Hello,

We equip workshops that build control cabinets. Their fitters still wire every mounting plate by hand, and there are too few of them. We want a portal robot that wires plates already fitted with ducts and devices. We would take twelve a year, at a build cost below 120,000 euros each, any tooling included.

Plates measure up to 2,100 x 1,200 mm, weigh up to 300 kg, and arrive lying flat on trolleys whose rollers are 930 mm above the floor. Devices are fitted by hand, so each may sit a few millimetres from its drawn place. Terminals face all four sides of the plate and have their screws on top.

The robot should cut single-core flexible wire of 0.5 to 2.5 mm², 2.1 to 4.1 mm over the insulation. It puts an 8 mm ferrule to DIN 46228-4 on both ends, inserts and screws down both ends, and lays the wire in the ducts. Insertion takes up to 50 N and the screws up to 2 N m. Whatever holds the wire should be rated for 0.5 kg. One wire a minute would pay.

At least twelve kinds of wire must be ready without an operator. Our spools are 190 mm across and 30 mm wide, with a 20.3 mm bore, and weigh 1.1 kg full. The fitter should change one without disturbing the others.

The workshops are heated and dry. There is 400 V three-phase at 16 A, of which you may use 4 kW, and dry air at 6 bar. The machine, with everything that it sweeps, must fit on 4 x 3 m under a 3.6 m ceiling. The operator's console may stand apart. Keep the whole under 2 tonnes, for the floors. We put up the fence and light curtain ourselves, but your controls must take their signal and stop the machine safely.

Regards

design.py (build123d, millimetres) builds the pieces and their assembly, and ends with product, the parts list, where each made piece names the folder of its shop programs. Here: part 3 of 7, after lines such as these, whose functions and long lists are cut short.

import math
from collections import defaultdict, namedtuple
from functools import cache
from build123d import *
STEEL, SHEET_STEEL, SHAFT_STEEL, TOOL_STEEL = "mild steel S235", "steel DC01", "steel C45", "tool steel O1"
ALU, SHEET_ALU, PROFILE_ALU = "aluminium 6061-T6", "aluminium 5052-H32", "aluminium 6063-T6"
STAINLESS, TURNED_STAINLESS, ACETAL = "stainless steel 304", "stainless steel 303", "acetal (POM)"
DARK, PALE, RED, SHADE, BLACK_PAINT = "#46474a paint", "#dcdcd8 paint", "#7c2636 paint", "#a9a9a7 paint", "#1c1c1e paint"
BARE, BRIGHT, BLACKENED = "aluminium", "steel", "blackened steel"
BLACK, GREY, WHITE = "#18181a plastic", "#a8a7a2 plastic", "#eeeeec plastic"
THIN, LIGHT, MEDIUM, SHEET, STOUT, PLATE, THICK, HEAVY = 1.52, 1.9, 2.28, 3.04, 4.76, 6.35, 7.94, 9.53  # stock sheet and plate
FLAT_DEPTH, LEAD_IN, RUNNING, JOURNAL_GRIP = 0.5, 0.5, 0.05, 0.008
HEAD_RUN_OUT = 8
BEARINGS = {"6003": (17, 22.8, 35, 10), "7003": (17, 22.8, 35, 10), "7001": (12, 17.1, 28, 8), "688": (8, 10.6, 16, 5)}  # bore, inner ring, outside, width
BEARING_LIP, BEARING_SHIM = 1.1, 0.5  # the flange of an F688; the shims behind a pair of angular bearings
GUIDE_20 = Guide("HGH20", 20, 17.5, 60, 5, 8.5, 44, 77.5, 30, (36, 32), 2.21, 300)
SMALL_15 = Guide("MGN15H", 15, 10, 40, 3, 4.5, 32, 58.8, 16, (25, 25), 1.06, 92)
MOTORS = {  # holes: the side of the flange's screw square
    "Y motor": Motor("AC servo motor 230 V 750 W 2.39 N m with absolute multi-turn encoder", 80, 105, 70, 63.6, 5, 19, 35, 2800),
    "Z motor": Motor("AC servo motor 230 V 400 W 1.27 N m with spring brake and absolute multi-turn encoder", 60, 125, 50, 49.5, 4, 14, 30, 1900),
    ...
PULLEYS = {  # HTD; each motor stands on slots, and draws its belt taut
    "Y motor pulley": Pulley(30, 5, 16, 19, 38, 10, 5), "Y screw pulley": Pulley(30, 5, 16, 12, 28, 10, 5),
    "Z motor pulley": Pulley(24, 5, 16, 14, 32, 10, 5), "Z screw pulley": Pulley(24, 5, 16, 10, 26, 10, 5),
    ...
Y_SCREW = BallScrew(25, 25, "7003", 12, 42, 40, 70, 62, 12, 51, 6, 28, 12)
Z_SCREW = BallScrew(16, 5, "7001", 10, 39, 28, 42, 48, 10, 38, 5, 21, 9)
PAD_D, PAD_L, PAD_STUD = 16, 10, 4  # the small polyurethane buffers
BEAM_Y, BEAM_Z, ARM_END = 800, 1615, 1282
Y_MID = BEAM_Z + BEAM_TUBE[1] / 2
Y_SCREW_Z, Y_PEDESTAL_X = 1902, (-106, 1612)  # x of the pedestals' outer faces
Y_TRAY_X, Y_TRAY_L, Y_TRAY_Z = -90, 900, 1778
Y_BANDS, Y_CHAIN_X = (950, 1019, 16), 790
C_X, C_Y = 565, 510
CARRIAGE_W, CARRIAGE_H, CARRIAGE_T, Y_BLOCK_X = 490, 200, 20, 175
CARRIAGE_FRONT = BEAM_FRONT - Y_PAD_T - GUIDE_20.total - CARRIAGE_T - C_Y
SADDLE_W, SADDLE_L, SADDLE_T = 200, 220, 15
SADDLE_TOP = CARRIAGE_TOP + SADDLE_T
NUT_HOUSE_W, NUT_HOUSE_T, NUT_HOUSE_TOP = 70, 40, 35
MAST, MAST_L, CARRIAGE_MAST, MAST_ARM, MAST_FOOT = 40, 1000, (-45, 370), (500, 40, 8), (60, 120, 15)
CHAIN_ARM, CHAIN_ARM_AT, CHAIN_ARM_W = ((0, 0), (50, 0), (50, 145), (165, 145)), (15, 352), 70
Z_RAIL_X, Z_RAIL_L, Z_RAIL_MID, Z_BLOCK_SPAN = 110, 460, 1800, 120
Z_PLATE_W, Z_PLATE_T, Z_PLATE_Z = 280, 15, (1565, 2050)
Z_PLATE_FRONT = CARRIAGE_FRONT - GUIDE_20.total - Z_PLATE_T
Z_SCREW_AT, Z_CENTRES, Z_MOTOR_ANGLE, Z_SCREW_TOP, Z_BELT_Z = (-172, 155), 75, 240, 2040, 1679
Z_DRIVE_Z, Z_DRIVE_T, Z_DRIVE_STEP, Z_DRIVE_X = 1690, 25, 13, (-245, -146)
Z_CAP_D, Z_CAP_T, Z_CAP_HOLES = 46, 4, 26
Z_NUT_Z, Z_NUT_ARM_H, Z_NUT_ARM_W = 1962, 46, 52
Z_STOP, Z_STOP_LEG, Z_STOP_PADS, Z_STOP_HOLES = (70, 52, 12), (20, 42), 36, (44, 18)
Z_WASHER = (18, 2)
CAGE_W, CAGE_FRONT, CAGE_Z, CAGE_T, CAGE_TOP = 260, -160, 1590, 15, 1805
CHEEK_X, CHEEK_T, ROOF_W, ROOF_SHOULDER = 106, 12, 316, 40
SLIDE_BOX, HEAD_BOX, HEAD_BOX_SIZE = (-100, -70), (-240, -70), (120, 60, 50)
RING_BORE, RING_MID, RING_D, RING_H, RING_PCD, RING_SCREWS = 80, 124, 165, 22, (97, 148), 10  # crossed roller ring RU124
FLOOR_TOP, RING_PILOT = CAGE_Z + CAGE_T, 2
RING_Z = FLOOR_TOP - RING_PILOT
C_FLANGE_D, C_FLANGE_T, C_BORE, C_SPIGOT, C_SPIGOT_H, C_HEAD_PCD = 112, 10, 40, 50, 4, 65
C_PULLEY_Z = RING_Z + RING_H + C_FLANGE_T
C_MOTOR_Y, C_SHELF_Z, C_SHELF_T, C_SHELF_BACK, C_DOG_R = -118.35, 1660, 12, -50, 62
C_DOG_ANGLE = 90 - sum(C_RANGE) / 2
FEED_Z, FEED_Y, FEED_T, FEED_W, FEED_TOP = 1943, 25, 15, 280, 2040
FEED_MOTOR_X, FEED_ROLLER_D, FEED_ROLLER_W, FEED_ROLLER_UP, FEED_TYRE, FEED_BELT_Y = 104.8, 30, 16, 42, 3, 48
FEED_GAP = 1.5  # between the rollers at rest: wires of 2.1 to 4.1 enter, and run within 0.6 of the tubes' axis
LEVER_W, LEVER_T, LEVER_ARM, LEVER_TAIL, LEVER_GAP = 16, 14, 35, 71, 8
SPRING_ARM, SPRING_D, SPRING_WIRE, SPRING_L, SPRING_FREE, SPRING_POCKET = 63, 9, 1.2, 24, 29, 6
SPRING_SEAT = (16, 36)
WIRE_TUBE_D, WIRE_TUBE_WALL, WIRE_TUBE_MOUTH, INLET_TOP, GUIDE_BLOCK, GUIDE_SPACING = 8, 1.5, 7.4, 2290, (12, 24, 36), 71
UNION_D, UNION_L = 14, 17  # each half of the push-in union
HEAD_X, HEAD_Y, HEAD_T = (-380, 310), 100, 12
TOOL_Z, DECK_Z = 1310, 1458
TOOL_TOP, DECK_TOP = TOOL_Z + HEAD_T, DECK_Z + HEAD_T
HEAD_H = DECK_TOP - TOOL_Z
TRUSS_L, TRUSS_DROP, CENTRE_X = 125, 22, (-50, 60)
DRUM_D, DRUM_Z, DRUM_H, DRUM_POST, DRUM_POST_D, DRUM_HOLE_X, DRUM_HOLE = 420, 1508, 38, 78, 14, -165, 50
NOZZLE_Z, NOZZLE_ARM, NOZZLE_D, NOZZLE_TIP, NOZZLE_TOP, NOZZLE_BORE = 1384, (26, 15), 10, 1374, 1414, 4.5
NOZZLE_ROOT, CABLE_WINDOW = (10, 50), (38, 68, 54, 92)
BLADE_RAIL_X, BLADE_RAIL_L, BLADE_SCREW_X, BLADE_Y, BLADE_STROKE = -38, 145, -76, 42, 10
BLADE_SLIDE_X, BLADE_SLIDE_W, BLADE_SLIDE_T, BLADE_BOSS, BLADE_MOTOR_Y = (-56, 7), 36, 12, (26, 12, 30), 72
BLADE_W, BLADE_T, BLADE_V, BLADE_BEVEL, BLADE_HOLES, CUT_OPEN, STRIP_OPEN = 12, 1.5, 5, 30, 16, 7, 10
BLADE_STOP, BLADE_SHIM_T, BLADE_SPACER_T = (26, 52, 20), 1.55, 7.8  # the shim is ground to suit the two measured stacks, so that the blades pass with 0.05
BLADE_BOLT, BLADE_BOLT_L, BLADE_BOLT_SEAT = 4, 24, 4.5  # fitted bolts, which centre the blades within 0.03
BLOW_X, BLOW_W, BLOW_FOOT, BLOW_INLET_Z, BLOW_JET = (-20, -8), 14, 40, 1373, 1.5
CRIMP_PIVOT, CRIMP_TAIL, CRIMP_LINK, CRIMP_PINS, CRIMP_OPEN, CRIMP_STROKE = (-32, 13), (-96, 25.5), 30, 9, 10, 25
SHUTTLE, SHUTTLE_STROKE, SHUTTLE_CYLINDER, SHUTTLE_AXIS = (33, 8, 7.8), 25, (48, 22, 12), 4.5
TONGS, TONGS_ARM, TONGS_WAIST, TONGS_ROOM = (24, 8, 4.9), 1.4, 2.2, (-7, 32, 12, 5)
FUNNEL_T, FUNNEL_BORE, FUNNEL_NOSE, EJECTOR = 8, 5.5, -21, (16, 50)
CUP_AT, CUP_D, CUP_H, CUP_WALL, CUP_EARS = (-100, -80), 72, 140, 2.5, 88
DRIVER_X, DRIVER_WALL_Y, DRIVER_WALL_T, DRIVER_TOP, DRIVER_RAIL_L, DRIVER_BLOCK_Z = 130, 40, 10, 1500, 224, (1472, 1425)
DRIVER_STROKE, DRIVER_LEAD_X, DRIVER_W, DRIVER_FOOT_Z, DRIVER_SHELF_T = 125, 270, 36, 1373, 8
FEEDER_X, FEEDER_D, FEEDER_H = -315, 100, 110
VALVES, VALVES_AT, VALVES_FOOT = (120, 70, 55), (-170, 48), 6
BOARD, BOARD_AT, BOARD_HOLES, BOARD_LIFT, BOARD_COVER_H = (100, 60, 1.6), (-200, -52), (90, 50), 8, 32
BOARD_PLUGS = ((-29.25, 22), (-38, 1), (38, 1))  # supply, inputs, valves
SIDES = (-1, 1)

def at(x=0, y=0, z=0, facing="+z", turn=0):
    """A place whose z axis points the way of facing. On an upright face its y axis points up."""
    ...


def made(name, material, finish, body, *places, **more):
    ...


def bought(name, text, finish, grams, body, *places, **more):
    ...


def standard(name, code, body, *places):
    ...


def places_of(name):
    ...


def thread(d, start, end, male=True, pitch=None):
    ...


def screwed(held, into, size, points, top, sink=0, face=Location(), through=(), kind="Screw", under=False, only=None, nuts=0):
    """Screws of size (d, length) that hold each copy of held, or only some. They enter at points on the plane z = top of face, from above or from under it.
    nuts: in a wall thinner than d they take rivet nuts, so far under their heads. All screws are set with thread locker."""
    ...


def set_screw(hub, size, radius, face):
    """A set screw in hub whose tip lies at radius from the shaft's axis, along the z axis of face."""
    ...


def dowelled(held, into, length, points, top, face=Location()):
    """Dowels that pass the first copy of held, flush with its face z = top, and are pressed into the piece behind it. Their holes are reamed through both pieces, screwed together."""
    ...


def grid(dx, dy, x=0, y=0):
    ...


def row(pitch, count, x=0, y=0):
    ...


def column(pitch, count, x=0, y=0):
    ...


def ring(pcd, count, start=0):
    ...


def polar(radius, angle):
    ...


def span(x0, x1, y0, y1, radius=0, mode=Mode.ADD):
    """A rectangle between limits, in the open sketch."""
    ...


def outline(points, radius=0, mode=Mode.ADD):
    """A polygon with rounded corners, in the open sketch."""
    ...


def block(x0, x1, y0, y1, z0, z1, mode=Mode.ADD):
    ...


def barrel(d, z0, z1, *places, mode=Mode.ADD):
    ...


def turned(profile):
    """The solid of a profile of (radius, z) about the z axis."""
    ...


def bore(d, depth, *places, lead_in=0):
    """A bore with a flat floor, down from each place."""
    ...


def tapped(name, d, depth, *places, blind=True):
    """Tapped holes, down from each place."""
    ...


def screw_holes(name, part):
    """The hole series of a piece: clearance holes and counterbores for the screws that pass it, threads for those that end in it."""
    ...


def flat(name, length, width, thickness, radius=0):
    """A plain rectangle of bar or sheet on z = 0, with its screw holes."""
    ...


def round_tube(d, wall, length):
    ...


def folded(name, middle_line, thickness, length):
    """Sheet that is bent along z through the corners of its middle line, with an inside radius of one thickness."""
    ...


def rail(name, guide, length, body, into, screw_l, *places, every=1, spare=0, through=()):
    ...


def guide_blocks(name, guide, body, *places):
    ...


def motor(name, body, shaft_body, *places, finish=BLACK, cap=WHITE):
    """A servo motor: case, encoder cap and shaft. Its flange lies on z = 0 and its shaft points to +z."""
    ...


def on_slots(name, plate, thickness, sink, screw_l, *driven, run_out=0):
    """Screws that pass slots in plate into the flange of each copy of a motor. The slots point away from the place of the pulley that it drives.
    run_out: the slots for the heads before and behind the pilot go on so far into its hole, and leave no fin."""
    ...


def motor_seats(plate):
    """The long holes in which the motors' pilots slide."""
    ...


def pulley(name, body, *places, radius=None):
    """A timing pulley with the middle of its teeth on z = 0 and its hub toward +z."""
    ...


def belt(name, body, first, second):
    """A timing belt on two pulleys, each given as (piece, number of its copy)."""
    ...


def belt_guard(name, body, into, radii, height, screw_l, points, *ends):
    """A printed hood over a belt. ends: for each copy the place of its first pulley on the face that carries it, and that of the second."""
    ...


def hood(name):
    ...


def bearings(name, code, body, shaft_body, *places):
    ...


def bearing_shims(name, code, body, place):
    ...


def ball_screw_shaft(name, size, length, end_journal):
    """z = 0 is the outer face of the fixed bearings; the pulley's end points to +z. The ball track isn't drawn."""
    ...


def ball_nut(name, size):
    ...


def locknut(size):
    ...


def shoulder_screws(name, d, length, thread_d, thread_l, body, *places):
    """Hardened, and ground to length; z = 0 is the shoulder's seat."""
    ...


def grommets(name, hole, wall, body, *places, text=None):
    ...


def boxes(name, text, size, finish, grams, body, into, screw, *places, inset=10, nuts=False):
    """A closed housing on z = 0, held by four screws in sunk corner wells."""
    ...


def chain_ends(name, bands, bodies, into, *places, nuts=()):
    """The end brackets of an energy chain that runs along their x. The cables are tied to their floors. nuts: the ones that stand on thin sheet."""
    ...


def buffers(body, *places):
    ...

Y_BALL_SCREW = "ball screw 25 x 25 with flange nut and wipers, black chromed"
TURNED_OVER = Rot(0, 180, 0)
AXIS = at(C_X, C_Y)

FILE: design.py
screwed("Saddle", "Carriage plate", (6, 20), row(50, 4, y=CARRIAGE_FRONT + CARRIAGE_T / 2), SADDLE_T, 7)
made("Nut housing", ALU, BARE, "carriage", at(C_X - NUT_HOUSE_T / 2, BEAM_Y, Y_SCREW_Z, "+x"))
screwed("Saddle", "Nut housing", (8, 20), column(40, 2, y=BEAM_Y - C_Y), 0, 9, under=True)
bought("Y ball nut", Y_BALL_SCREW, BRIGHT, 620, "carriage", at(C_X + NUT_HOUSE_T / 2, BEAM_Y, Y_SCREW_Z, "+x"))
screwed("Y ball nut", "Nut housing", (Y_SCREW.screw, 25), ring(Y_SCREW.pcd, 4, 45), Y_SCREW.flange_t)


def mast(body, place):
    made("Mast", PROFILE_ALU, BARE, body, place)
    made("Mast arm", ALU, BARE, body, place * Pos(0, 0, MAST_L))


mast("carriage", AXIS * at(*CARRIAGE_MAST, SADDLE_TOP))
screwed("Saddle", "Mast", (8, 30), [CARRIAGE_MAST], 0, 9, under=True)
made("Chain arm", SHEET_STEEL, BLACK_PAINT, "carriage", AXIS * at(*CHAIN_ARM_AT, SADDLE_TOP + SHEET / 2, "+x"))
screwed("Chain arm", "Saddle", (5, 12), column(40, 2, -18, CHAIN_ARM_W / 2), SHEET / 2, face=at(facing="+y"))
chain_ends("Y chain end", Y_BANDS, ["portal", "carriage"], ("Y chain tray", "Chain arm"), at(Y_CHAIN_X, sum(Y_BANDS[:2]) / 2, Y_TRAY_Z + LIGHT / 2),
           at(C_X + CHAIN_ARM_AT[0] + CHAIN_ARM_W / 2, sum(Y_BANDS[:2]) / 2, SADDLE_TOP + CHAIN_ARM[-1][1] + SHEET), nuts=[0, 1])

made("Z drive block", ALU, BARE, "carriage", AXIS * Pos(0, 0, Z_DRIVE_Z))
screwed("Carriage plate", "Z drive block", (6, 25), row(39, 3, sum(Z_DRIVE_X) / 2, Z_DRIVE_Z + Z_DRIVE_T / 2 - Y_MID), 0, 7, under=True)
Z_BEARING_W = BEARINGS[Z_SCREW.bearing][3]
Z_FIXED_Z = Z_DRIVE_Z + Z_DRIVE_T - 2 * Z_BEARING_W
Z_FIXED = AXIS * at(*Z_SCREW_AT, Z_FIXED_Z, "-z")
bearings("Z bearing", Z_SCREW.bearing, "carriage", "Z screw", Z_FIXED * Pos(0, 0, -Z_BEARING_W), Z_FIXED * Pos(0, 0, -2 * Z_BEARING_W))
bearing_shims("Z bearing shim", Z_SCREW.bearing, "carriage", Z_FIXED)
made("Z bearing cap", ALU, BARE, "carriage", AXIS * at(*Z_SCREW_AT, Z_DRIVE_Z + Z_DRIVE_T))
screwed("Z bearing cap", "Z drive block", (3, 10), grid(Z_CAP_HOLES, Z_CAP_HOLES), Z_CAP_T)
Z_BALL_SCREW = "ball screw 16 x 5 with flange nut and wipers"
bought("Z ball screw", Z_BALL_SCREW, BRIGHT, 540, "Z screw", Z_FIXED, threads=[thread(12, 0, Z_SCREW.locknut_l, pitch=1)])
bought("Z locknut", "self-locking bearing nut M12 x 1", BLACKENED, 14, "Z screw", Z_FIXED, threads=[thread(12, 0, Z_SCREW.locknut_l, False, 1)])
Z_MOTOR_AT = tuple(Vector(Z_SCREW_AT) + Vector(polar(Z_CENTRES, Z_MOTOR_ANGLE)))[:2]
motor("Z motor", "carriage", "Z rotor", AXIS * at(*Z_MOTOR_AT, Z_DRIVE_Z + Z_DRIVE_STEP, "-z"), finish="#9a9c9e paint")
on_slots("Z motor", "Z drive block", Z_DRIVE_STEP, 4.5, 16, Z_FIXED, run_out=HEAD_RUN_OUT)
pulley("Z motor pulley", "Z rotor", AXIS * at(*Z_MOTOR_AT, Z_BELT_Z, "-z") * TURNED_OVER)
pulley("Z screw pulley", "Z screw", AXIS * at(*Z_SCREW_AT, Z_BELT_Z, "-z"))
bought("Pulley washer", "shaft end washer 4.5 x 18 x 2", BLACKENED, 4, "Z screw", Z_FIXED * Pos(0, 0, Z_SCREW.tail))  # the keyed pulley can't drop off
screwed("Pulley washer", "Z ball screw", (4, 10), [(0, 0)], Z_WASHER[1])
belt("Z belt", "carriage", ("Z motor pulley", 0), ("Z screw pulley", 0))
belt_guard("Z belt guard", "carriage", "Z drive block", (30, 26), 42, 45, row(13, 2, Z_CENTRES / 2, -7), (AXIS * at(*Z_MOTOR_AT, Z_DRIVE_Z, "-z"), Z_FIXED))


def make_carriage_plate():
    return flat("Carriage plate", CARRIAGE_W, CARRIAGE_H, CARRIAGE_T, 3)


def make_saddle():
    with BuildPart() as saddle:
        with BuildSketch():
            span(-SADDLE_W / 2, SADDLE_W / 2, CARRIAGE_FRONT, CARRIAGE_FRONT + SADDLE_L, 5)
        extrude(amount=SADDLE_T)
        screw_holes("Saddle", saddle.part)
    return saddle.part


def make_nut_housing():
    with BuildPart() as housing:
        with BuildSketch():
            span(-NUT_HOUSE_W / 2, NUT_HOUSE_W / 2, SADDLE_TOP - Y_SCREW_Z, NUT_HOUSE_TOP)
            chamfer(vertices().group_by(Axis.Y)[-1], 8)
        extrude(amount=NUT_HOUSE_T)
        bore(Y_SCREW.nut_d, NUT_HOUSE_T, at(z=NUT_HOUSE_T), lead_in=LEAD_IN)
        screw_holes("Nut housing", housing.part)
    return housing.part


def make_y_ball_nut():
    return ball_nut("Y ball nut", Y_SCREW)


def mast_section():
    """The outline of a 40 x 40 profile with four T-slots of 8."""
    half = MAST / 2
    side = [(half, -half), (half, -4), (half - 4, -4), (half - 4, -9), (half - 7, -9), (half - 12, -4), (half - 12, 4), (half - 7, 9), (half - 4, 9), (half - 4, 4), (half, 4)]
    return [point for turn in (lambda x, y: (x, y), lambda x, y: (-y, x), lambda x, y: (-x, -y), lambda x, y: (y, -x)) for point in (turn(*p) for p in side)]


def make_mast():
    with BuildPart() as profile:
        with BuildSketch():
            outline(mast_section())
        extrude(amount=MAST_L)
        screw_holes("Mast", profile.part)
    return profile.part


MAST_EYE = MAST_ARM[0] / 2 - MAST / 2


def make_mast_arm():
    with BuildPart() as arm:
        add(flat("Mast arm", *MAST_ARM))
        bore(WIRE_TUBE_D + 6, MAST_ARM[2], *[at(s * MAST_EYE, 0, MAST_ARM[2]) for s in SIDES])  # eyes for the wire's guide hose
    return arm.part


def make_chain_arm():
    return folded("Chain arm", CHAIN_ARM, SHEET, CHAIN_ARM_W)


def make_z_drive_block():
    journal, inner, outer, width = BEARINGS[Z_SCREW.bearing]
    size = MOTORS["Z motor"]
    front, step = Z_MOTOR_AT[1] - size.flange / 2 - 8, Z_MOTOR_AT[1] + size.flange / 2 + 5
    with BuildPart() as drive:
        with BuildSketch():
            span(*Z_DRIVE_X, front, CARRIAGE_FRONT, 2)
        extrude(amount=Z_DRIVE_T)
        block(*Z_DRIVE_X, front, step, Z_DRIVE_STEP, Z_DRIVE_T, mode=Mode.SUBTRACT)
        bore(outer, 2 * width + BEARING_SHIM, at(*Z_SCREW_AT, Z_DRIVE_T), lead_in=LEAD_IN)
        bore(outer - 4, Z_DRIVE_T, at(*Z_SCREW_AT, Z_DRIVE_T))
        motor_seats("Z drive block")
        screw_holes("Z drive block", drive.part)
    return drive.part


def make_z_belt_guard():
    return hood("Z belt guard")


def make_z_bearing_cap():
    with BuildPart() as cap:
        add(round_tube(Z_CAP_D, (Z_CAP_D - BEARINGS[Z_SCREW.bearing][2] + 4) / 2, Z_CAP_T))
        screw_holes("Z bearing cap", cap.part)
    return cap.part


def make_z_ball_screw():
    return ball_screw_shaft("Z ball screw", Z_SCREW, Z_SCREW_TOP - Z_FIXED_Z, 0)


def make_pulley_washer():
    return spacer("Pulley washer", *Z_WASHER)


def make_z_locknut():
    return locknut(Z_SCREW)


# ================================================================ Z slide: a cage of plates that carries the C axis and the wire feed
Z_PLATE_BACK = Z_PLATE_FRONT + Z_PLATE_T
made("Z plate", ALU, BARE, "Z slide", AXIS * at(0, Z_PLATE_BACK, Z_PLATE_Z[0], "-y"))
rail("Z rail", GUIDE_20, Z_RAIL_L, "Z slide", "Z plate", 16, *[AXIS * at(s * Z_RAIL_X, Z_PLATE_BACK, Z_RAIL_MID, "+y", 90) for s in SIDES])
made("Z stop", ALU, BARE, "Z slide", AXIS * at(0, Z_PLATE_BACK, Z_PLATE_Z[0]) * TURNED_OVER, AXIS * at(0, Z_PLATE_BACK, Z_PLATE_Z[1]))
screwed("Z stop", "Z plate", (6, 25), grid(*Z_STOP_HOLES, y=Z_STOP_HOLES[1] / 2 + 8 - Z_STOP_LEG[1]), Z_STOP_LEG[0], 7, face=at(facing="+y"))
Z_STOP_SEATS = row(Z_STOP_PADS, 2, y=CARRIAGE_FRONT + CARRIAGE_T / 2 - Z_PLATE_BACK)
buffers("Z slide", *[stop * at(x, y, 0, "-z") for stop in places_of("Z stop") for x, y in Z_STOP_SEATS])
made("Z nut arm", ALU, BARE, "Z slide", AXIS * at(*Z_SCREW_AT, Z_NUT_Z))
screwed("Z plate", "Z nut arm", (6, 20), grid(20, 24, 21 - Z_PLATE_W / 2, Z_NUT_Z + Z_NUT_ARM_H / 2 - Z_PLATE_Z[0]), 0, 7, under=True)
bought("Z ball nut", Z_BALL_SCREW, BRIGHT, 190, "Z slide", AXIS * at(*Z_SCREW_AT, Z_NUT_Z, "-z"))
screwed("Z ball nut", "Z nut arm", (Z_SCREW.screw, 20), ring(Z_SCREW.pcd, 4, 45), Z_SCREW.flange_t)
CHEEK_MID = CHEEK_X + CHEEK_T / 2
made("Cage floor", ALU, BARE, "Z slide", AXIS * Pos(0, 0, CAGE_Z))
screwed("Z plate", "Cage floor", (6, 20), row(60, 3, y=CAGE_Z + CAGE_T / 2 - Z_PLATE_Z[0]), 0, 7, under=True)
made("Cage cheek", ALU, BARE, "Z slide", *[AXIS * at(s * CHEEK_MID - CHEEK_T / 2, 0, FLOOR_TOP, "+x") for s in SIDES])
screwed("Z plate", "Cage cheek", (5, 20), [p for s in SIDES for p in column(60, 3, s * CHEEK_MID, 115)], 0, 6, under=True)
CHEEK_SCREWS = [(s * CHEEK_MID, y) for s in SIDES for y in (-125, -20, 105)]
screwed("Cage floor", "Cage cheek", (5, 20), CHEEK_SCREWS, 0, 6, under=True)
made("Cage roof", ALU, BARE, "Z slide", AXIS * Pos(0, 0, CAGE_TOP))
screwed("Cage roof", "Cage cheek", (5, 20), CHEEK_SCREWS, CAGE_T, 6)
made("C motor shelf", ALU, BARE, "Z slide", AXIS * Pos(0, 0, C_SHELF_Z))
for k in (0, 1):
    screwed("Cage cheek", "C motor shelf", (5, 25), row(70, 2, -105, C_SHELF_Z + C_SHELF_T / 2 - FLOOR_TOP), k * CHEEK_T, under=not k, only=[k])
APRON_H = C_SHELF_Z + C_SHELF_T - CAGE_Z
made("Cage apron", SHEET_ALU, BARE, "Z slide", AXIS * at(0, CAGE_FRONT, CAGE_Z + APRON_H / 2, "-y"))
screwed("Cage apron", ("Cage floor", "C motor shelf"), (4, 10), [*row(150, 2, y=(CAGE_T - APRON_H) / 2), *row(150, 2, y=(APRON_H - C_SHELF_T) / 2)], THIN, kind="Button screw")
boxes("Feed drive", "two-axis servo drive 48 V, 2 x 10 A peak, for field mounting, with fieldbus and safe torque off", (80, 90, 45), "#8d9094 paint", 320, "Z slide", "Cage roof", (4, 16), AXIS * at(*SLIDE_BOX, CAGE_TOP + CAGE_T), inset=8)

C_RING = "crossed roller bearing RU124, 80 x 165 x 22, sealed"
bought("C outer ring", C_RING, BRIGHT, 1500, "Z slide", AXIS * Pos(0, 0, RING_Z))
bought("C inner ring", C_RING, BRIGHT, 1100, "head", AXIS * Pos(0, 0, RING_Z))
screwed("C outer ring", "Cage floor", (5, 25), ring(RING_PCD[1], RING_SCREWS, 18), RING_H, 5.5)
made("C shaft", ALU, BARE, "head", AXIS * Pos(0, 0, DECK_TOP))
C_BELT_Z = C_PULLEY_Z + PULLEYS["C pulley"].width / 2
pulley("C pulley", "head", AXIS * Pos(0, 0, C_BELT_Z))
screwed("C pulley", "C inner ring", (5, 35), ring(RING_PCD[0], RING_SCREWS), PULLEYS["C pulley"].width / 2, 6, through=("C shaft",))
standard("C stop pin", "ISO2338 8x30", "head", AXIS * at(*polar(C_DOG_R, C_DOG_ANGLE), C_SHELF_Z + C_SHELF_T - 30))  # meets the motor shelf 3 degrees past each end
motor("C motor", "Z slide", "C rotor", AXIS * at(0, C_MOTOR_Y, C_SHELF_Z + C_SHELF_T, "-z"), finish="#c4c6c8 paint")
on_slots("C motor", "C motor shelf", C_SHELF_T, 6.5, 12, AXIS)
pulley("C motor pulley", "C rotor", AXIS * at(0, C_MOTOR_Y, C_BELT_Z, "-z") * TURNED_OVER)
belt("C belt", "Z slide", ("C motor pulley", 0), ("C pulley", 0))


def make_z_plate():
    height = Z_PLATE_Z[1] - Z_PLATE_Z[0]
    with BuildPart() as plate:
        with BuildSketch():
            span(-Z_PLATE_W / 2, Z_PLATE_W / 2, 0, height, 4)
            span(-70, 70, 280, height - 45, 15, mode=Mode.SUBTRACT)
        extrude(amount=Z_PLATE_T)
        screw_holes("Z plate", plate.part)
    return plate.part


def make_z_stop():
    (width, length, thickness), (leg, reach) = Z_STOP, Z_STOP_LEG
    with BuildPart() as stop:  # the drive's peak and the slide's weight, 4700 N, stress it to 60 N/mm2
        block(-width / 2, width / 2, 0, length, 0, thickness)
        block(-width / 2, width / 2, 0, leg, -reach, 0)
        tapped("Z stop", PAD_STUD, thickness, *[at(x, y, thickness) for x, y in Z_STOP_SEATS], blind=False)
        screw_holes("Z stop", stop.part)
    return stop.part


def make_z_nut_arm():
    half = Z_NUT_ARM_W / 2
    edge, face = -Z_PLATE_W / 2 - Z_SCREW_AT[0], Z_PLATE_FRONT - Z_SCREW_AT[1]
    with BuildPart() as arm:
        with BuildSketch():
            outline([(-half, -half), (edge + 42, -half), (edge + 42, face), (edge - 6, face), (edge - 6, half), (-half, half)], 5.5)
        extrude(amount=Z_NUT_ARM_H)
        bore(Z_SCREW.nut_d, Z_NUT_ARM_H, at(facing="-z"), lead_in=LEAD_IN)
        screw_holes("Z nut arm", arm.part)
    return arm.part


def make_z_ball_nut():
    return ball_nut("Z ball nut", Z_SCREW)


def make_cage_floor():
    with BuildPart() as floor:
        with BuildSketch():
            span(-CAGE_W / 2, CAGE_W / 2, CAGE_FRONT, Z_PLATE_FRONT, 2)
            Circle(RING_MID / 2 + 3, mode=Mode.SUBTRACT)
        extrude(amount=CAGE_T)
        bore(RING_D + 0.15, RING_PILOT, at(z=CAGE_T), lead_in=LEAD_IN)
        bore(12, CAGE_T, *[at(x, y, CAGE_T) for x, y in grid(*[MOTORS["C motor"].holes] * 2, y=C_MOTOR_Y - 1)])  # for the key that tightens the motor on its slots
        screw_holes("Cage floor", floor.part)
    return floor.part


def make_cage_cheek():
    height = CAGE_TOP - FLOOR_TOP
    with BuildPart() as cheek:
        with BuildSketch():
            span(CAGE_FRONT, Z_PLATE_FRONT, 0, height, 2)
            span(CAGE_FRONT + 25, -10, 85, height - 25, 10, mode=Mode.SUBTRACT)
        extrude(amount=CHEEK_T)
        screw_holes("Cage cheek", cheek.part)
    return cheek.part

def make_cage_roof():
    wide, narrow, window = ROOF_W / 2, Z_PLATE_W / 2, MOTORS["C motor"].flange / 2 + 5
    right = [(wide, CAGE_FRONT), (wide, ROOF_SHOULDER - 20), (narrow, ROOF_SHOULDER), (narrow, Z_PLATE_FRONT)]
    with BuildPart() as roof:
        with BuildSketch():
            outline(right + [(-x, y) for x, y in reversed(right)], 8)
            span(-window, window, C_MOTOR_Y - window - 1, C_MOTOR_Y + window, 8, mode=Mode.SUBTRACT)
        extrude(amount=CAGE_T)
        bore(WIRE_TUBE_D + 4, CAGE_T, at(z=CAGE_T))
        screw_holes("Cage roof", roof.part)
    return roof.part


def make_c_motor_shelf():
    with BuildPart() as shelf:
        with BuildSketch():
            span(-CHEEK_X, CHEEK_X, CAGE_FRONT, C_SHELF_BACK, 2)
        extrude(amount=C_SHELF_T)
        motor_seats("C motor shelf")
        screw_holes("C motor shelf", shelf.part)
    return shelf.part


def make_cage_apron():
    return flat("Cage apron", CAGE_W, APRON_H, THIN, 3)


def raceway(radius):
    return [(radius, 0), (radius, RING_H / 2 - 4), (radius + 4, RING_H / 2), (radius, RING_H / 2 + 4), (radius, RING_H)]


def make_c_outer_ring():
    with BuildPart() as outer:
        add(turned([*raceway(RING_MID / 2 + RUNNING), (RING_D / 2, RING_H), (RING_D / 2, 0)]))
        screw_holes("C outer ring", outer.part)
    return outer.part


def make_c_inner_ring():
    with BuildPart() as inner:
        add(turned([*raceway(RING_MID / 2), (RING_BORE / 2, RING_H), (RING_BORE / 2, 0)]))
        screw_holes("C inner ring", inner.part)
    return inner.part


def make_c_shaft():
    seat, top = RING_Z + RING_H - DECK_TOP, C_PULLEY_Z - DECK_TOP
    spigot, body, flange, hole = C_SPIGOT / 2 - 0.01, RING_BORE / 2 - 0.01, C_FLANGE_D / 2, C_BORE / 2
    with BuildPart() as shaft:
        add(turned([(hole, -C_SPIGOT_H), (spigot - LEAD_IN, -C_SPIGOT_H), (spigot, LEAD_IN - C_SPIGOT_H), (spigot, 0), (body - 1, 0), (body, 1), (body, seat), (flange, seat),
                    (flange, top), (spigot, top), (spigot, top + C_SPIGOT_H - LEAD_IN), (spigot - LEAD_IN, top + C_SPIGOT_H), (hole, top + C_SPIGOT_H)]))
        screw_holes("C shaft", shaft.part)
    return shaft.part


# ================================================================ Wire feed: two driven rollers, each with a sprung pinch roller
FEED = AXIS * at(0, FEED_Y + FEED_T, FEED_Z, "-y")
FEEDS, FEED_NAMES = [FEED, FEED * Rot(0, 0, 180)], ("upper", "lower")
WIRE_PLANE, FEED_R = FEED_Y + FEED_T, FEED_ROLLER_D / 2
ROTORS, FEED_ROLLERS, LEVERS, PINCH_ROLLERS = ([f"{level} {what}" for level in FEED_NAMES] for what in ("feed rotor", "feed roller", "pinch lever", "pinch roller"))
made("Feed plate", ALU, BARE, "Z slide", FEED)
screwed("Cage roof", "Feed plate", (6, 20), row(56, 4, y=FEED_Y + FEED_T / 2), 0, 7, under=True)
FEED_MOTORS = [feed * at(-FEED_MOTOR_X, 0, FEED_T, "-z") for feed in FEEDS]
FEED_SHAFTS = [feed * at(-FEED_R - FEED_GAP, FEED_ROLLER_UP, 0, "-z") for feed in FEEDS]
motor("Feed motor", "Z slide", ROTORS, *FEED_MOTORS)
on_slots("Feed motor", "Feed plate", FEED_T, 6, 16, *FEED_SHAFTS, run_out=HEAD_RUN_OUT)
pulley("Feed motor pulley", ROTORS, *[place * Pos(0, 0, FEED_BELT_Y - FEED_Y) * TURNED_OVER for place in FEED_MOTORS])
FEED_BEARING, FEED_SEATS = "flanged ball bearing F688ZZ C3, 8 x 16 x 5", [shaft * face for shaft in FEED_SHAFTS for face in (at(z=-FEED_T, facing="-z"), at())]
bought("Feed bearing outer", FEED_BEARING, BRIGHT, 3, "Z slide", *FEED_SEATS)
bought("Feed bearing inner", FEED_BEARING, BRIGHT, 1.4, [body for body in FEED_ROLLERS for _ in SIDES], *FEED_SEATS)
made("Feed roller", TURNED_STAINLESS, "stainless steel", FEED_ROLLERS, *FEED_SHAFTS)
made("Roller tyre", "TPU", "#b06a24 plastic", FEED_ROLLERS, *[shaft * Pos(0, 0, -WIRE_PLANE - FEED_ROLLER_W / 2) for shaft in FEED_SHAFTS])
pulley("Feed roller pulley", FEED_ROLLERS, *[shaft * Pos(0, 0, FEED_BELT_Y - WIRE_PLANE) for shaft in FEED_SHAFTS], radius=BEARINGS["688"][0] / 2)
for k in (0, 1):
    belt("Feed belt", "Z slide", ("Feed motor pulley", k), ("Feed roller pulley", k))
belt_guard("Feed belt guard", "Z slide", "Feed plate", (28, 42), 26, 30, row(13, 2, 42.5), *[(place * Pos(0, 0, FEED_T), shaft) for place, shaft in zip(FEED_MOTORS, FEED_SHAFTS)])
PIVOT_AT = (FEED_R, FEED_ROLLER_UP + LEVER_ARM)
PIVOTS = [feed * at(*PIVOT_AT, FEED_T) for feed in FEEDS]
made("Pinch lever", ALU, BARE, LEVERS, *PIVOTS)
shoulder_screws("Lever pivot", 6, LEVER_T, 5, 9, "Z slide", *PIVOTS)
PINCH_ROLLER = "polyurethane-coated ball bearing roller 6 x 30 x 16"
PINCH_UP = WIRE_PLANE - FEED_ROLLER_W / 2 - FEED_T - LEVER_T + RUNNING
bought("Pinch roller hub", PINCH_ROLLER, BRIGHT, 10, LEVERS, *[pivot * Pos(0, -LEVER_ARM, LEVER_T - RUNNING) for pivot in PIVOTS])
bought("Pinch roller", PINCH_ROLLER, "#b06a24 plastic", 28, PINCH_ROLLERS, *places_of("Pinch roller hub"))
screwed("Pinch roller hub", "Pinch lever", (6, 30), [(0, 0)], PINCH_UP + FEED_ROLLER_W + 1)
made("Pinch spring", "spring steel", BRIGHT, "Z slide", *[pivot * at(LEVER_W / 2 - SPRING_POCKET, -SPRING_ARM, LEVER_T / 2, "+x") for pivot in PIVOTS])
made("Spring seat", ALU, BARE, "Z slide", *[pivot * Pos(LEVER_W / 2 + LEVER_GAP + SPRING_SEAT[0] / 2, -SPRING_ARM, 0) for pivot in PIVOTS])
screwed("Spring seat", "Feed plate", (4, 25), column(24, 2), LEVER_T)
LEVER_OPEN = math.degrees(math.asin((LEVER_W / 2 + LEVER_GAP) / math.hypot(LEVER_W / 2, LEVER_TAIL)) - math.atan2(LEVER_W / 2, LEVER_TAIL))
made("Tube block", ALU, BARE, "Z slide", *[FEED * at(x, y, FEED_T) for x, y in column(GUIDE_SPACING, 3)])
screwed("Feed plate", "Tube block", (4, 20), [p for x, y in column(GUIDE_SPACING, 3) for p in column(14, 2, y=y)], 0, 5, under=True)
set_screw("Tube block", (4, 6), WIRE_TUBE_D / 2, at(z=FEED_Y))
TUBE_ENDS = FEED_ROLLER_UP - FEED_R, FEED_ROLLER_UP + FEED_R  # the tubes stop one radius short of each nip
made("Inlet tube", STAINLESS, "stainless steel", "Z slide", AXIS * Pos(0, 0, FEED_Z + TUBE_ENDS[1]))
bought("Hose union", "push-in union for 8 mm hose, full bore", BLACK, 8, "Z slide", AXIS * Pos(0, 0, INLET_TOP))
made("Middle tube", STAINLESS, "stainless steel", "Z slide", AXIS * Pos(0, 0, FEED_Z - TUBE_ENDS[0]))
made("Guide tube", STAINLESS, "stainless steel", "Z slide", AXIS * Pos(0, 0, NOZZLE_TOP - 8))


def make_feed_plate():
    hole, inner, outer, width = BEARINGS["688"]
    shafts = [(-s * (FEED_R + FEED_GAP), s * FEED_ROLLER_UP) for s in SIDES]
    with BuildPart() as plate:
        with BuildSketch():
            span(-FEED_W / 2, FEED_W / 2, CAGE_TOP + CAGE_T - FEED_Z, FEED_TOP - FEED_Z)
            chamfer(vertices().group_by(Axis.Y)[-1], 55)
        extrude(amount=FEED_T)
        motor_seats("Feed plate")
        bore(outer, FEED_T, *[at(x, y, FEED_T) for x, y in shafts], lead_in=0.3)  # H7: the outer rings slide in, and their flanges locate the roller
        tapped("Feed plate", 5, FEED_T, *[at(s * PIVOT_AT[0], s * PIVOT_AT[1], FEED_T) for s in SIDES], blind=False)
        screw_holes("Feed plate", plate.part)
    return plate.part


def make_feed_bearing_outer():
    hole, inner, outer, width = BEARINGS["688"]
    with BuildPart() as race:
        barrel(outer, BEARING_LIP - width, 0)
        barrel(outer + 2, 0, BEARING_LIP)
        barrel(inner + 2 * RUNNING, -width, width, mode=Mode.SUBTRACT)
    return race.part


def make_feed_bearing_inner():
    hole, inner, outer, width = BEARINGS["688"]
    with BuildPart() as race:
        barrel(inner, BEARING_LIP - width, BEARING_LIP)
        barrel(hole, -width, width, mode=Mode.SUBTRACT)
    return race.part


def make_feed_belt_guard():
    return hood("Feed belt guard")


def make_feed_roller():
    shaft, collar, hub = (BEARINGS["688"][0] + JOURNAL_GRIP) / 2, BEARINGS["688"][1] / 2 - 0.05, FEED_R - FEED_TYRE - 0.02
    end, shoulder, back, front = 22, -FEED_T - BEARING_LIP, FEED_ROLLER_W / 2 - WIRE_PLANE, -FEED_ROLLER_W / 2 - WIRE_PLANE
    with BuildPart() as roller:
        add(turned([(0, end), (shaft - LEAD_IN, end), (shaft, end - LEAD_IN), (shaft, shoulder), (collar, shoulder), (collar, back), (hub, back), (hub, front + LEAD_IN), (hub - LEAD_IN, front), (0, front)]))
    return roller.part


def make_roller_tyre():
    return round_tube(FEED_ROLLER_D, FEED_TYRE, FEED_ROLLER_W)


def make_pinch_lever():
    half, heel = LEVER_W / 2, GUIDE_BLOCK[0] / 2 - FEED_R  # the heel rests on the middle tube block
    with BuildPart() as lever:
        with BuildSketch(Plane.XY.offset(RUNNING)):
            outline([(-half, 0), (-half, 12 - LEVER_TAIL), (heel, 6 - LEVER_TAIL), (heel, -LEVER_TAIL), (half, -LEVER_TAIL), (half, 0)])
            Circle(LEVER_W / 2)
            Circle(3, mode=Mode.SUBTRACT)
        extrude(amount=LEVER_T - 2 * RUNNING)
        bore(SPRING_D + 0.5, SPRING_POCKET, at(LEVER_W / 2, -SPRING_ARM, LEVER_T / 2, "+x"))
        screw_holes("Pinch lever", lever.part)
    return lever.part


def make_pinch_roller_hub():
    with BuildPart() as hub:
        barrel(12, 0, PINCH_UP + FEED_ROLLER_W + 1)
        barrel(16, PINCH_UP + 4, PINCH_UP + FEED_ROLLER_W - 4)
        screw_holes("Pinch roller hub", hub.part)
    return hub.part


def make_pinch_roller():
    with BuildPart() as roller:
        barrel(FEED_ROLLER_D, PINCH_UP, PINCH_UP + FEED_ROLLER_W)
        barrel(12 + 2 * RUNNING, PINCH_UP, PINCH_UP + FEED_ROLLER_W, mode=Mode.SUBTRACT)
        barrel(16 + 2 * RUNNING, PINCH_UP + 4 - RUNNING, PINCH_UP + FEED_ROLLER_W - 4 + RUNNING, mode=Mode.SUBTRACT)
    return roller.part


def make_pinch_spring():
    return round_tube(SPRING_D, SPRING_WIRE, SPRING_L)


def make_spring_seat():
    with BuildPart() as seat:
        add(flat("Spring seat", *SPRING_SEAT, LEVER_T, 1))
        bore(SPRING_D + 0.5, SPRING_L - SPRING_POCKET - LEVER_GAP, at(-SPRING_SEAT[0] / 2, 0, LEVER_T / 2, "-x"))
    return seat.part


def make_tube_block():
    width, height, depth = GUIDE_BLOCK
    with BuildPart() as holder:
        block(-width / 2, width / 2, -height / 2, height / 2, 0, depth)
        bore(WIRE_TUBE_D + 0.1, height, at(0, height / 2, FEED_Y, "+y"))
        screw_holes("Tube block", holder.part)
    return holder.part


def wire_guide(length):
    """A tube whose upper mouth is countersunk, so that the wire's end finds it."""
    hole, mouth = WIRE_TUBE_D / 2 - WIRE_TUBE_WALL, WIRE_TUBE_MOUTH / 2
    with BuildPart() as tube:
        add(turned([(hole, 0), (WIRE_TUBE_D / 2, 0), (WIRE_TUBE_D / 2, length), (mouth, length), (hole, length - mouth + hole)]))
    return tube.part


def make_inlet_tube():
    return wire_guide(INLET_TOP - FEED_Z - TUBE_ENDS[1])


def make_middle_tube():
    return wire_guide(2 * TUBE_ENDS[0])


def make_guide_tube():
    return wire_guide(FEED_Z - TUBE_ENDS[1] - NOZZLE_TOP + 8)


def make_hose_union():
    with BuildPart() as union:
        barrel(UNION_D, -UNION_L, UNION_L + 1)
        barrel(WIRE_TUBE_D - 2, 0, 1, mode=Mode.SUBTRACT)
        bore(WIRE_TUBE_D, UNION_L, at(z=UNION_L + 1), at(z=-UNION_L, facing="-z"))
    return union.part

# ================================================================ Head: an open frame of plates under the C shaft
TOOLS, EDGE_ROWS = AXIS * Pos(0, 0, TOOL_Z), (HEAD_T / 2, HEAD_H - HEAD_T / 2)
FRAME_PLATES = ("Tool plate", "Head deck")
made("Tool plate", ALU, BARE, "head", TOOLS)
made("Head deck", ALU, BARE, "head", AXIS * Pos(0, 0, DECK_Z))
screwed("Head deck", "C shaft", (6, 20), ring(C_HEAD_PCD, 6), 0, 6.5, under=True)
dowelled("Head deck", "C shaft", 20, [polar(C_HEAD_PCD / 2, 30)], 0, at(facing="-z"))
made("Side truss", SHEET_ALU, BARE, "head", *[TOOLS * at(HEAD_X[0] + TRUSS_L / 2, s * HEAD_Y, 0, way) for s, way in zip(SIDES, ("-y", "+y"))])
screwed("Side truss", FRAME_PLATES, (5, 16), [p for z in EDGE_ROWS for p in row(80, 2, y=z)], PLATE)
made("End truss", SHEET_ALU, BARE, "head", TOOLS * at(HEAD_X[0], 0, 0, "-x"))
screwed("End truss", FRAME_PLATES, (5, 16), [p for z in EDGE_ROWS for p in row(130, 2, y=z)], PLATE)
HEAD_FRONT = TOOLS * at(0, -HEAD_Y, 0, "-y")
made("Centre plate", SHEET_ALU, BARE, "head", HEAD_FRONT)
screwed("Centre plate", FRAME_PLATES, (5, 16), [p for z in EDGE_ROWS for p in row(80, 2, sum(CENTRE_X) / 2, z)], PLATE)
for plate, z in zip(FRAME_PLATES, EDGE_ROWS):
    dowelled("Centre plate", plate, 20, row(50, 2, sum(CENTRE_X) / 2, z), PLATE)
A_FRAME_X, A_FRAME_DROP, LASER_X, LASER = 255, 85, 303, (36, 62, 22)
made("A frame", SHEET_ALU, BARE, "head", HEAD_FRONT)
screwed("A frame", FRAME_PLATES, (5, 16), [*row(66, 2, A_FRAME_X + 5, EDGE_ROWS[0]), *row(20, 2, A_FRAME_X, EDGE_ROWS[1])], PLATE)
bought("Laser sensor", "laser line scanner 24 V 5 W, class 2, with M12 socket", BLACK, 110, "head", HEAD_FRONT * Pos(LASER_X, LASER[1] / 2 - A_FRAME_DROP, 0))
screwed("A frame", "Laser sensor", (4, 12), column(36, 2, LASER_X, LASER[1] / 2 - A_FRAME_DROP), PLATE)
DRUM_POSTS = grid(2 * DRUM_POST, 2 * DRUM_POST)
made("Drum post", ALU, BARE, "head", *[AXIS * at(x, y, DECK_TOP) for x, y in DRUM_POSTS])
made("Drum floor", SHEET_ALU, BARE, "head", AXIS * Pos(0, 0, DRUM_Z))
made("Drum wall", SHEET_ALU, BARE, "head", AXIS * Pos(0, 0, DRUM_Z + LIGHT))
screwed("Drum floor", "Head deck", (5, 50), DRUM_POSTS, LIGHT, through=("Drum post",))
grommets("Drum grommet", DRUM_HOLE, LIGHT, "head", AXIS * at(DRUM_HOLE_X, 0, DRUM_Z + LIGHT))
bought("Air regulator", "proportional pressure regulator G1/8 with gauge, 24 V 4 W, to 5.5 bar", "#9fb2c4 paint", 190, "head", AXIS * at(HEAD_X[1], -65, DECK_Z + HEAD_T / 2, "+x"))
screwed("Air regulator", "Head deck", (4, 12), row(24, 2), 4)
FEEDER = "closed strip ferrule feeder: five reels, 0.5 to 2.5 mm2, with selector, cut-off and a blow-feed escapement for two hoses, 24 V 12 W"
bought("Ferrule feeder", FEEDER, "stainless steel", 1900, "head", AXIS * at(FEEDER_X, 0, TOOL_TOP))
screwed("Tool plate", "Ferrule feeder", (5, 20), [(FEEDER_X + x, y) for x, y in ring(80, 3)], 0, under=True)


def valve_terminals(body, *places):
    bought("Valve terminal", "valve terminal, six 5/2 solenoid valves 24 V 1 W, with multi-pin plug", "#39485c paint", 620, body, *places)


VALVE_SCREWS = grid(VALVES[0] - 10, VALVES[1] - 14)
valve_terminals("head", AXIS * at(*VALVES_AT, TOOL_TOP))
screwed("Valve terminal", "Tool plate", (4, 12), VALVE_SCREWS, VALVES_FOOT)
BOARD_PLACE = AXIS * at(*BOARD_AT, TOOL_TOP)
made("Board spacer", ALU, BARE, "head", *[BOARD_PLACE * Pos(x, y, 0) for x, y in grid(*BOARD_HOLES)])
made("Valve board", "FR4", "green", "head", BOARD_PLACE * Pos(0, 0, BOARD_LIFT))
screwed("Valve board", "Tool plate", (3, 16), grid(*BOARD_HOLES), BOARD[2], through=("Board spacer",))
made("Board cover", "PETG", BLACK, "head", BOARD_PLACE)
COVER_EARS = BOARD[0] + 20
screwed("Board cover", "Tool plate", (4, 40), row(COVER_EARS, 2), BOARD_COVER_H)
made("Scrap cup", "PA12", GREY, "head", TOOLS * at(*CUP_AT, 0, "-z"))
screwed("Scrap cup", "Tool plate", (4, 12), row(CUP_EARS, 2), 5)
HEAD_DRIVE = "seven-axis servo and stepper drive 48 V, 15 A peak, for field mounting, with safe torque off and 24 V inputs and outputs"
boxes("Head drive", HEAD_DRIVE, HEAD_BOX_SIZE, "#3a3f48 paint", 480, "head", "Tool plate", (4, 16), TOOLS * at(*HEAD_BOX, 0, "-z"))
CUP_INLET = (CUP_AT[0] - 10, CUP_AT[1] - 8)
bought("Ejector", "in-line vacuum ejector M8, full bore, for 8 mm hose, with a through port for the air", BARE, 24, "head", AXIS * at(*CUP_INLET, TOOL_TOP), threads=[thread(8, 0, -8)])
DRIVER_SLOT = (DRIVER_X - DRIVER_W / 2 - 4, DRIVER_X + DRIVER_W / 2 + 9, -22, DRIVER_WALL_Y + DRIVER_WALL_T + 3)
CRIMP_PIVOTS = [(CRIMP_PIVOT[0], s * CRIMP_PIVOT[1]) for s in (1, -1)]


def tongs_recess(side):
    """Room for a pair of funnel tongs, above z = 0."""
    nose, tail, width, depth = TONGS_ROOM
    with BuildSketch() as room:
        span(side * nose, side * tail, -width / 2, width / 2, 3.5)
    extrude(room.sketch, amount=depth, mode=Mode.SUBTRACT)


def make_tool_plate():
    left, right, bulge = CUP_AT[0] - CUP_EARS / 2 - 14, CUP_AT[0] + CUP_EARS / 2 - 8, CUP_AT[1] - CUP_D / 2 - 4
    with BuildPart() as plate:
        with BuildSketch():
            outline([(HEAD_X[0], -HEAD_Y), (left, -HEAD_Y), (left + 25, bulge), (right - 15, bulge), (right + 5, -HEAD_Y), (HEAD_X[1], -HEAD_Y), (HEAD_X[1], HEAD_Y), (HEAD_X[0], HEAD_Y)], 7)
            span(*DRIVER_SLOT, 7, mode=Mode.SUBTRACT)
            span(45, 270, -80, -45, 10, mode=Mode.SUBTRACT)
            span(*CABLE_WINDOW, 7, mode=Mode.SUBTRACT)
        extrude(amount=HEAD_T)
        tongs_recess(-1)
        bore(FUNNEL_BORE, HEAD_T, at(z=HEAD_T), lead_in=2)  # funnel from the blades down to the ferrule
        tapped("Tool plate", 8, HEAD_T, at(SHUTTLE_STROKE, 0, HEAD_T), at(*CUP_INLET, HEAD_T), blind=False)
        screw_holes("Tool plate", plate.part)
    return plate.part


def make_head_deck():
    with BuildPart() as deck:
        with BuildSketch():
            span(*HEAD_X, -HEAD_Y, HEAD_Y, 7)
            span(DRIVER_SLOT[0] - 4, HEAD_X[1] - 10, -30, DRIVER_WALL_Y + DRIVER_WALL_T + 6, 7, mode=Mode.SUBTRACT)
            span(HEAD_X[0] + 28, -255, -70, 70, 15, mode=Mode.SUBTRACT)
            span(-230, -105, -70, 70, 15, mode=Mode.SUBTRACT)
        extrude(amount=HEAD_T)
        bore(C_SPIGOT, HEAD_T, at(z=HEAD_T), lead_in=LEAD_IN)
        screw_holes("Head deck", deck.part)
    return deck.part


def truss(name, length, bays):
    """A plate with a row of crossed bays between its two rows of screws."""
    bar, bay, low, high = 7, (length - 14) / bays, HEAD_T + 6, HEAD_H - HEAD_T - 6
    half, rise, mid = bay / 2 - bar, (high - low) / 2, (high + low) / 2
    with BuildPart() as plate:
        with BuildSketch():
            span(-length / 2, length / 2, -TRUSS_DROP, HEAD_H, 3)
            for x, y in row(bay, bays):
                for s in SIDES:
                    outline([(x + s * half, mid - rise + 2 * bar), (x + s * half, mid + rise - 2 * bar), (x + s * bar, mid)], 3, Mode.SUBTRACT)
                    outline([(x - half + bar, mid + s * rise), (x + half - bar, mid + s * rise), (x, mid + s * 2 * bar)], 3, Mode.SUBTRACT)
        extrude(amount=PLATE)
        screw_holes(name, plate.part)
    return plate.part


def make_side_truss():
    return truss("Side truss", TRUSS_L, 1)


def make_end_truss():
    return truss("End truss", 2 * HEAD_Y + 12, 2)


def make_centre_plate():
    with BuildPart() as plate:
        with BuildSketch():
            span(*CENTRE_X, 0, HEAD_H, 3)
            span(CENTRE_X[0] + 24, CENTRE_X[1] - 10, 97, HEAD_H - 18, 4, mode=Mode.SUBTRACT)
        extrude(amount=PLATE)
        screw_holes("Centre plate", plate.part)
    return plate.part


def make_a_frame():
    x, leg = A_FRAME_X, (LASER_X - LASER[0] / 2, LASER_X + LASER[0] / 2)
    with BuildPart() as frame:
        with BuildSketch():
            outline([(x - 42, 0), (leg[0], 0), (leg[0], -A_FRAME_DROP), (leg[1], -A_FRAME_DROP), (leg[1], -20), (x + 22, HEAD_H), (x - 20, HEAD_H)], 4)
            outline([(x - 16, 24), (x + 38, 24), (x + 4, 135)], 3, Mode.SUBTRACT)
        extrude(amount=PLATE)
        screw_holes("A frame", frame.part)
    return frame.part


def make_laser_sensor():
    width, height, depth = LASER
    with BuildPart() as sensor:
        block(-width / 2, width / 2, -height / 2, height / 2, -depth, 0)
        block(5 - width / 2, width / 2 - 5, -height / 2, 1 - height / 2, 5 - depth, -5, mode=Mode.SUBTRACT)  # window
        barrel(12, 0, 10, at(0, 15, -depth, "-z"))
        screw_holes("Laser sensor", sensor.part)
    return sensor.part


def spacer(name, d, length):
    with BuildPart() as post:
        barrel(d, 0, length)
        screw_holes(name, post.part)
    return post.part


def make_drum_post():
    return spacer("Drum post", DRUM_POST_D, DRUM_Z - DECK_TOP)


def make_drum_floor():
    with BuildPart() as floor:
        with BuildSketch():
            Circle(DRUM_D / 2 + 4)
            Circle(RING_BORE / 2 + 5, mode=Mode.SUBTRACT)
            with Locations((DRUM_HOLE_X, 0)):  # the hoses go down here
                Circle(DRUM_HOLE / 2, mode=Mode.SUBTRACT)
        extrude(amount=LIGHT)
        screw_holes("Drum floor", floor.part)
    return floor.part


def make_drum_wall():
    return round_tube(DRUM_D, LIGHT, DRUM_H)


def make_air_regulator():
    with BuildPart() as regulator:
        block(-20, 20, -30, 6, 0, 4)
        block(-20, 20, -68, -26, 0, 36)
        barrel(28, 0, 22, at(0, -68, 18, "-y"))
        barrel(42, 0, 20, at(-20, -46, 22, "-x"))
        screw_holes("Air regulator", regulator.part)
    return regulator.part


def make_ferrule_feeder():
    r = FEEDER_D / 2
    with BuildPart() as feeder:
        barrel(FEEDER_D, 0, FEEDER_H)
        for k in range(5):  # seams of the five reel cassettes
            add(turned([(r - 1, 45 + 11 * k), (r, 45 + 11 * k), (r, 46 + 11 * k), (r - 1, 46 + 11 * k)]), mode=Mode.SUBTRACT)
        screw_holes("Ferrule feeder", feeder.part)
    return feeder.part


def make_valve_terminal():
    length, width, height = VALVES
    with BuildPart() as terminal:
        block(-length / 2, length / 2, -width / 2, width / 2, 0, VALVES_FOOT)
        block(11 - length / 2, length / 2 - 11, -width / 2, width / 2, VALVES_FOOT, 24)
        for x, y in row(16, 6):
            block(x - 7, x + 7, 3 - width / 2, width / 2 - 3, 24, height - 8)
            barrel(9, height - 8, height, at(x, -10), at(x, 10))
        screw_holes("Valve terminal", terminal.part)
    return terminal.part


def make_board_spacer():
    return spacer("Board spacer", 6, BOARD_LIFT)


def make_valve_board():
    return flat("Valve board", *BOARD, 2)


def make_board_cover():
    length, width, wall = BOARD[0] + 4, BOARD[1] + 4, 2
    with BuildPart() as cover:
        with BuildSketch():
            RectangleRounded(length + 2 * wall, width + 2 * wall, 4)
            SlotCenterToCenter(COVER_EARS, 10)
        extrude(amount=BOARD_COVER_H)
        with BuildSketch():
            RectangleRounded(length, width, 2)
        extrude(amount=BOARD_COVER_H - wall, mode=Mode.SUBTRACT)
        block(-35, 35, 0, width, 0, BOARD_COVER_H - 8, mode=Mode.SUBTRACT)  # vent
        with BuildSketch():  # a window over each plug
            for (x, y), size in zip(BOARD_PLUGS, ((12, 10), (10, 24), (10, 24))):
                with Locations((x, y)):
                    RectangleRounded(*size, 2)
        extrude(amount=BOARD_COVER_H, mode=Mode.SUBTRACT)
        screw_holes("Board cover", cover.part)
    return cover.part


def make_scrap_cup():
    r = CUP_D / 2
    with BuildPart() as cup:
        barrel(CUP_D, 0, CUP_H)
        fillet(cup.edges().sort_by(Axis.Z)[-1], r - 8)
        with BuildSketch():
            SlotCenterToCenter(CUP_EARS, 14)
        extrude(amount=5)
        with BuildPart(mode=Mode.SUBTRACT) as room:
            barrel(CUP_D - 2 * CUP_WALL, 0, CUP_H - CUP_WALL)
            fillet(room.edges().sort_by(Axis.Z)[-1], r - 8 - CUP_WALL)
        with PolarLocations(r, 5, start_angle=210, angular_range=150):  # vents, narrower than the scraps
            block(-2 * CUP_WALL, 1, -0.75, 0.75, 15, 35, mode=Mode.SUBTRACT)
        screw_holes("Scrap cup", cup.part)
    return cup.part


def make_ejector():
    d, length = EJECTOR
    with BuildPart() as ejector:
        barrel(d, 0, length)
        barrel(8, -8, 0)
        barrel(FUNNEL_BORE, -8, length, mode=Mode.SUBTRACT)
        bore(8, 10, at(z=length))
    return ejector.part


def make_hose_fitting():
    with BuildPart() as fitting:
        with BuildSketch():
            RegularPolygon(6, 6, major_radius=False)
        extrude(amount=6)
        barrel(12, 6, 18)
        barrel(8, -FUNNEL_T, 0)
        barrel(FUNNEL_BORE, -FUNNEL_T, 18, mode=Mode.SUBTRACT)
        bore(8, 10, at(z=18))
    return fitting.part


# ================================================================ Nozzle, and the blades that cut and strip under it
made("Nozzle arm", ALU, BARE, "head", AXIS * Pos(0, 0, NOZZLE_Z))
ARM_ROW = sum(NOZZLE_ROOT) / 2, NOZZLE_Z + NOZZLE_ARM[1] / 2 - TOOL_Z
screwed("Centre plate", "Nozzle arm", (4, 16), row(13, 2, *ARM_ROW), PLATE)
dowelled("Centre plate", "Nozzle arm", 20, row(30, 2, *ARM_ROW), PLATE)
made("Nozzle", TURNED_STAINLESS, "stainless steel", "head", AXIS * Pos(0, 0, NOZZLE_TIP))
set_screw("Nozzle arm", (4, 6), NOZZLE_D / 2 - 0.02, at(z=NOZZLE_ARM[1] / 2, facing="+x"))
BLADE_BODIES = ["front blades", "rear blades"]
rail("Blade rail", SMALL_15, BLADE_RAIL_L, "head", "Tool plate", 12, AXIS * at(BLADE_RAIL_X, 0, TOOL_TOP, turn=90))
guide_blocks("Blade block", SMALL_15, BLADE_BODIES, *[AXIS * at(BLADE_RAIL_X, s * BLADE_Y, TOOL_TOP, turn=90) for s in SIDES])
BLADE_SLIDE_Z = TOOL_TOP + SMALL_15.total
made("Blade slide", ALU, BARE, BLADE_BODIES, *[AXIS * at(0, s * BLADE_Y, BLADE_SLIDE_Z) for s in SIDES])
screwed("Blade slide", "Blade block", (3, 12), grid(*SMALL_15.holes, BLADE_RAIL_X), BLADE_SLIDE_T, 3.5)
BLADE_SEAT, BLADE_PITCH = BLADE_SLIDE_Z + BLADE_SLIDE_T, BLADE_T + BLADE_SPACER_T
made("Blade shim", SHEET_STEEL, BLACKENED, BLADE_BODIES[0], AXIS * at(0, -BLADE_Y, BLADE_SEAT))
for level, (name, gap) in enumerate((("Stripping blade", STRIP_OPEN), ("Cutting blade", CUT_OPEN), ("Stripping blade", STRIP_OPEN))):  # one cut bares the ends of both wires
    front, rear = BLADE_SEAT + level * BLADE_PITCH + BLADE_SHIM_T, BLADE_SEAT + level * BLADE_PITCH + BLADE_T
    made(name, TOOL_STEEL, BRIGHT, BLADE_BODIES, AXIS * at(0, -gap, front, turn=90), AXIS * at(0, gap, rear, "-z", 90))
    if level < 2:
        made("Blade spacer", STEEL, BLACKENED, BLADE_BODIES, AXIS * at(0, -BLADE_Y, front + BLADE_T), AXIS * at(0, BLADE_Y, rear))
BOLT_SPOTS, STACK_TOP = column(BLADE_HOLES, 2), BLADE_SEAT + 2 * BLADE_PITCH + BLADE_T
shoulder_screws("Blade bolt", BLADE_BOLT, BLADE_BOLT_L, 3, 7, [body for body in BLADE_BODIES for _ in BOLT_SPOTS],
                *[AXIS * at(x, s * BLADE_Y + y, STACK_TOP + shim - BLADE_BOLT_L) for s, shim in zip(SIDES, (BLADE_SHIM_T, 0)) for x, y in BOLT_SPOTS])
made("Blow post", "PA12", GREY, "head", AXIS * Pos(sum(BLOW_X) / 2, 0, TOOL_TOP))
screwed("Blow post", "Tool plate", (3, 12), column(BLOW_FOOT - 12, 2), 6)
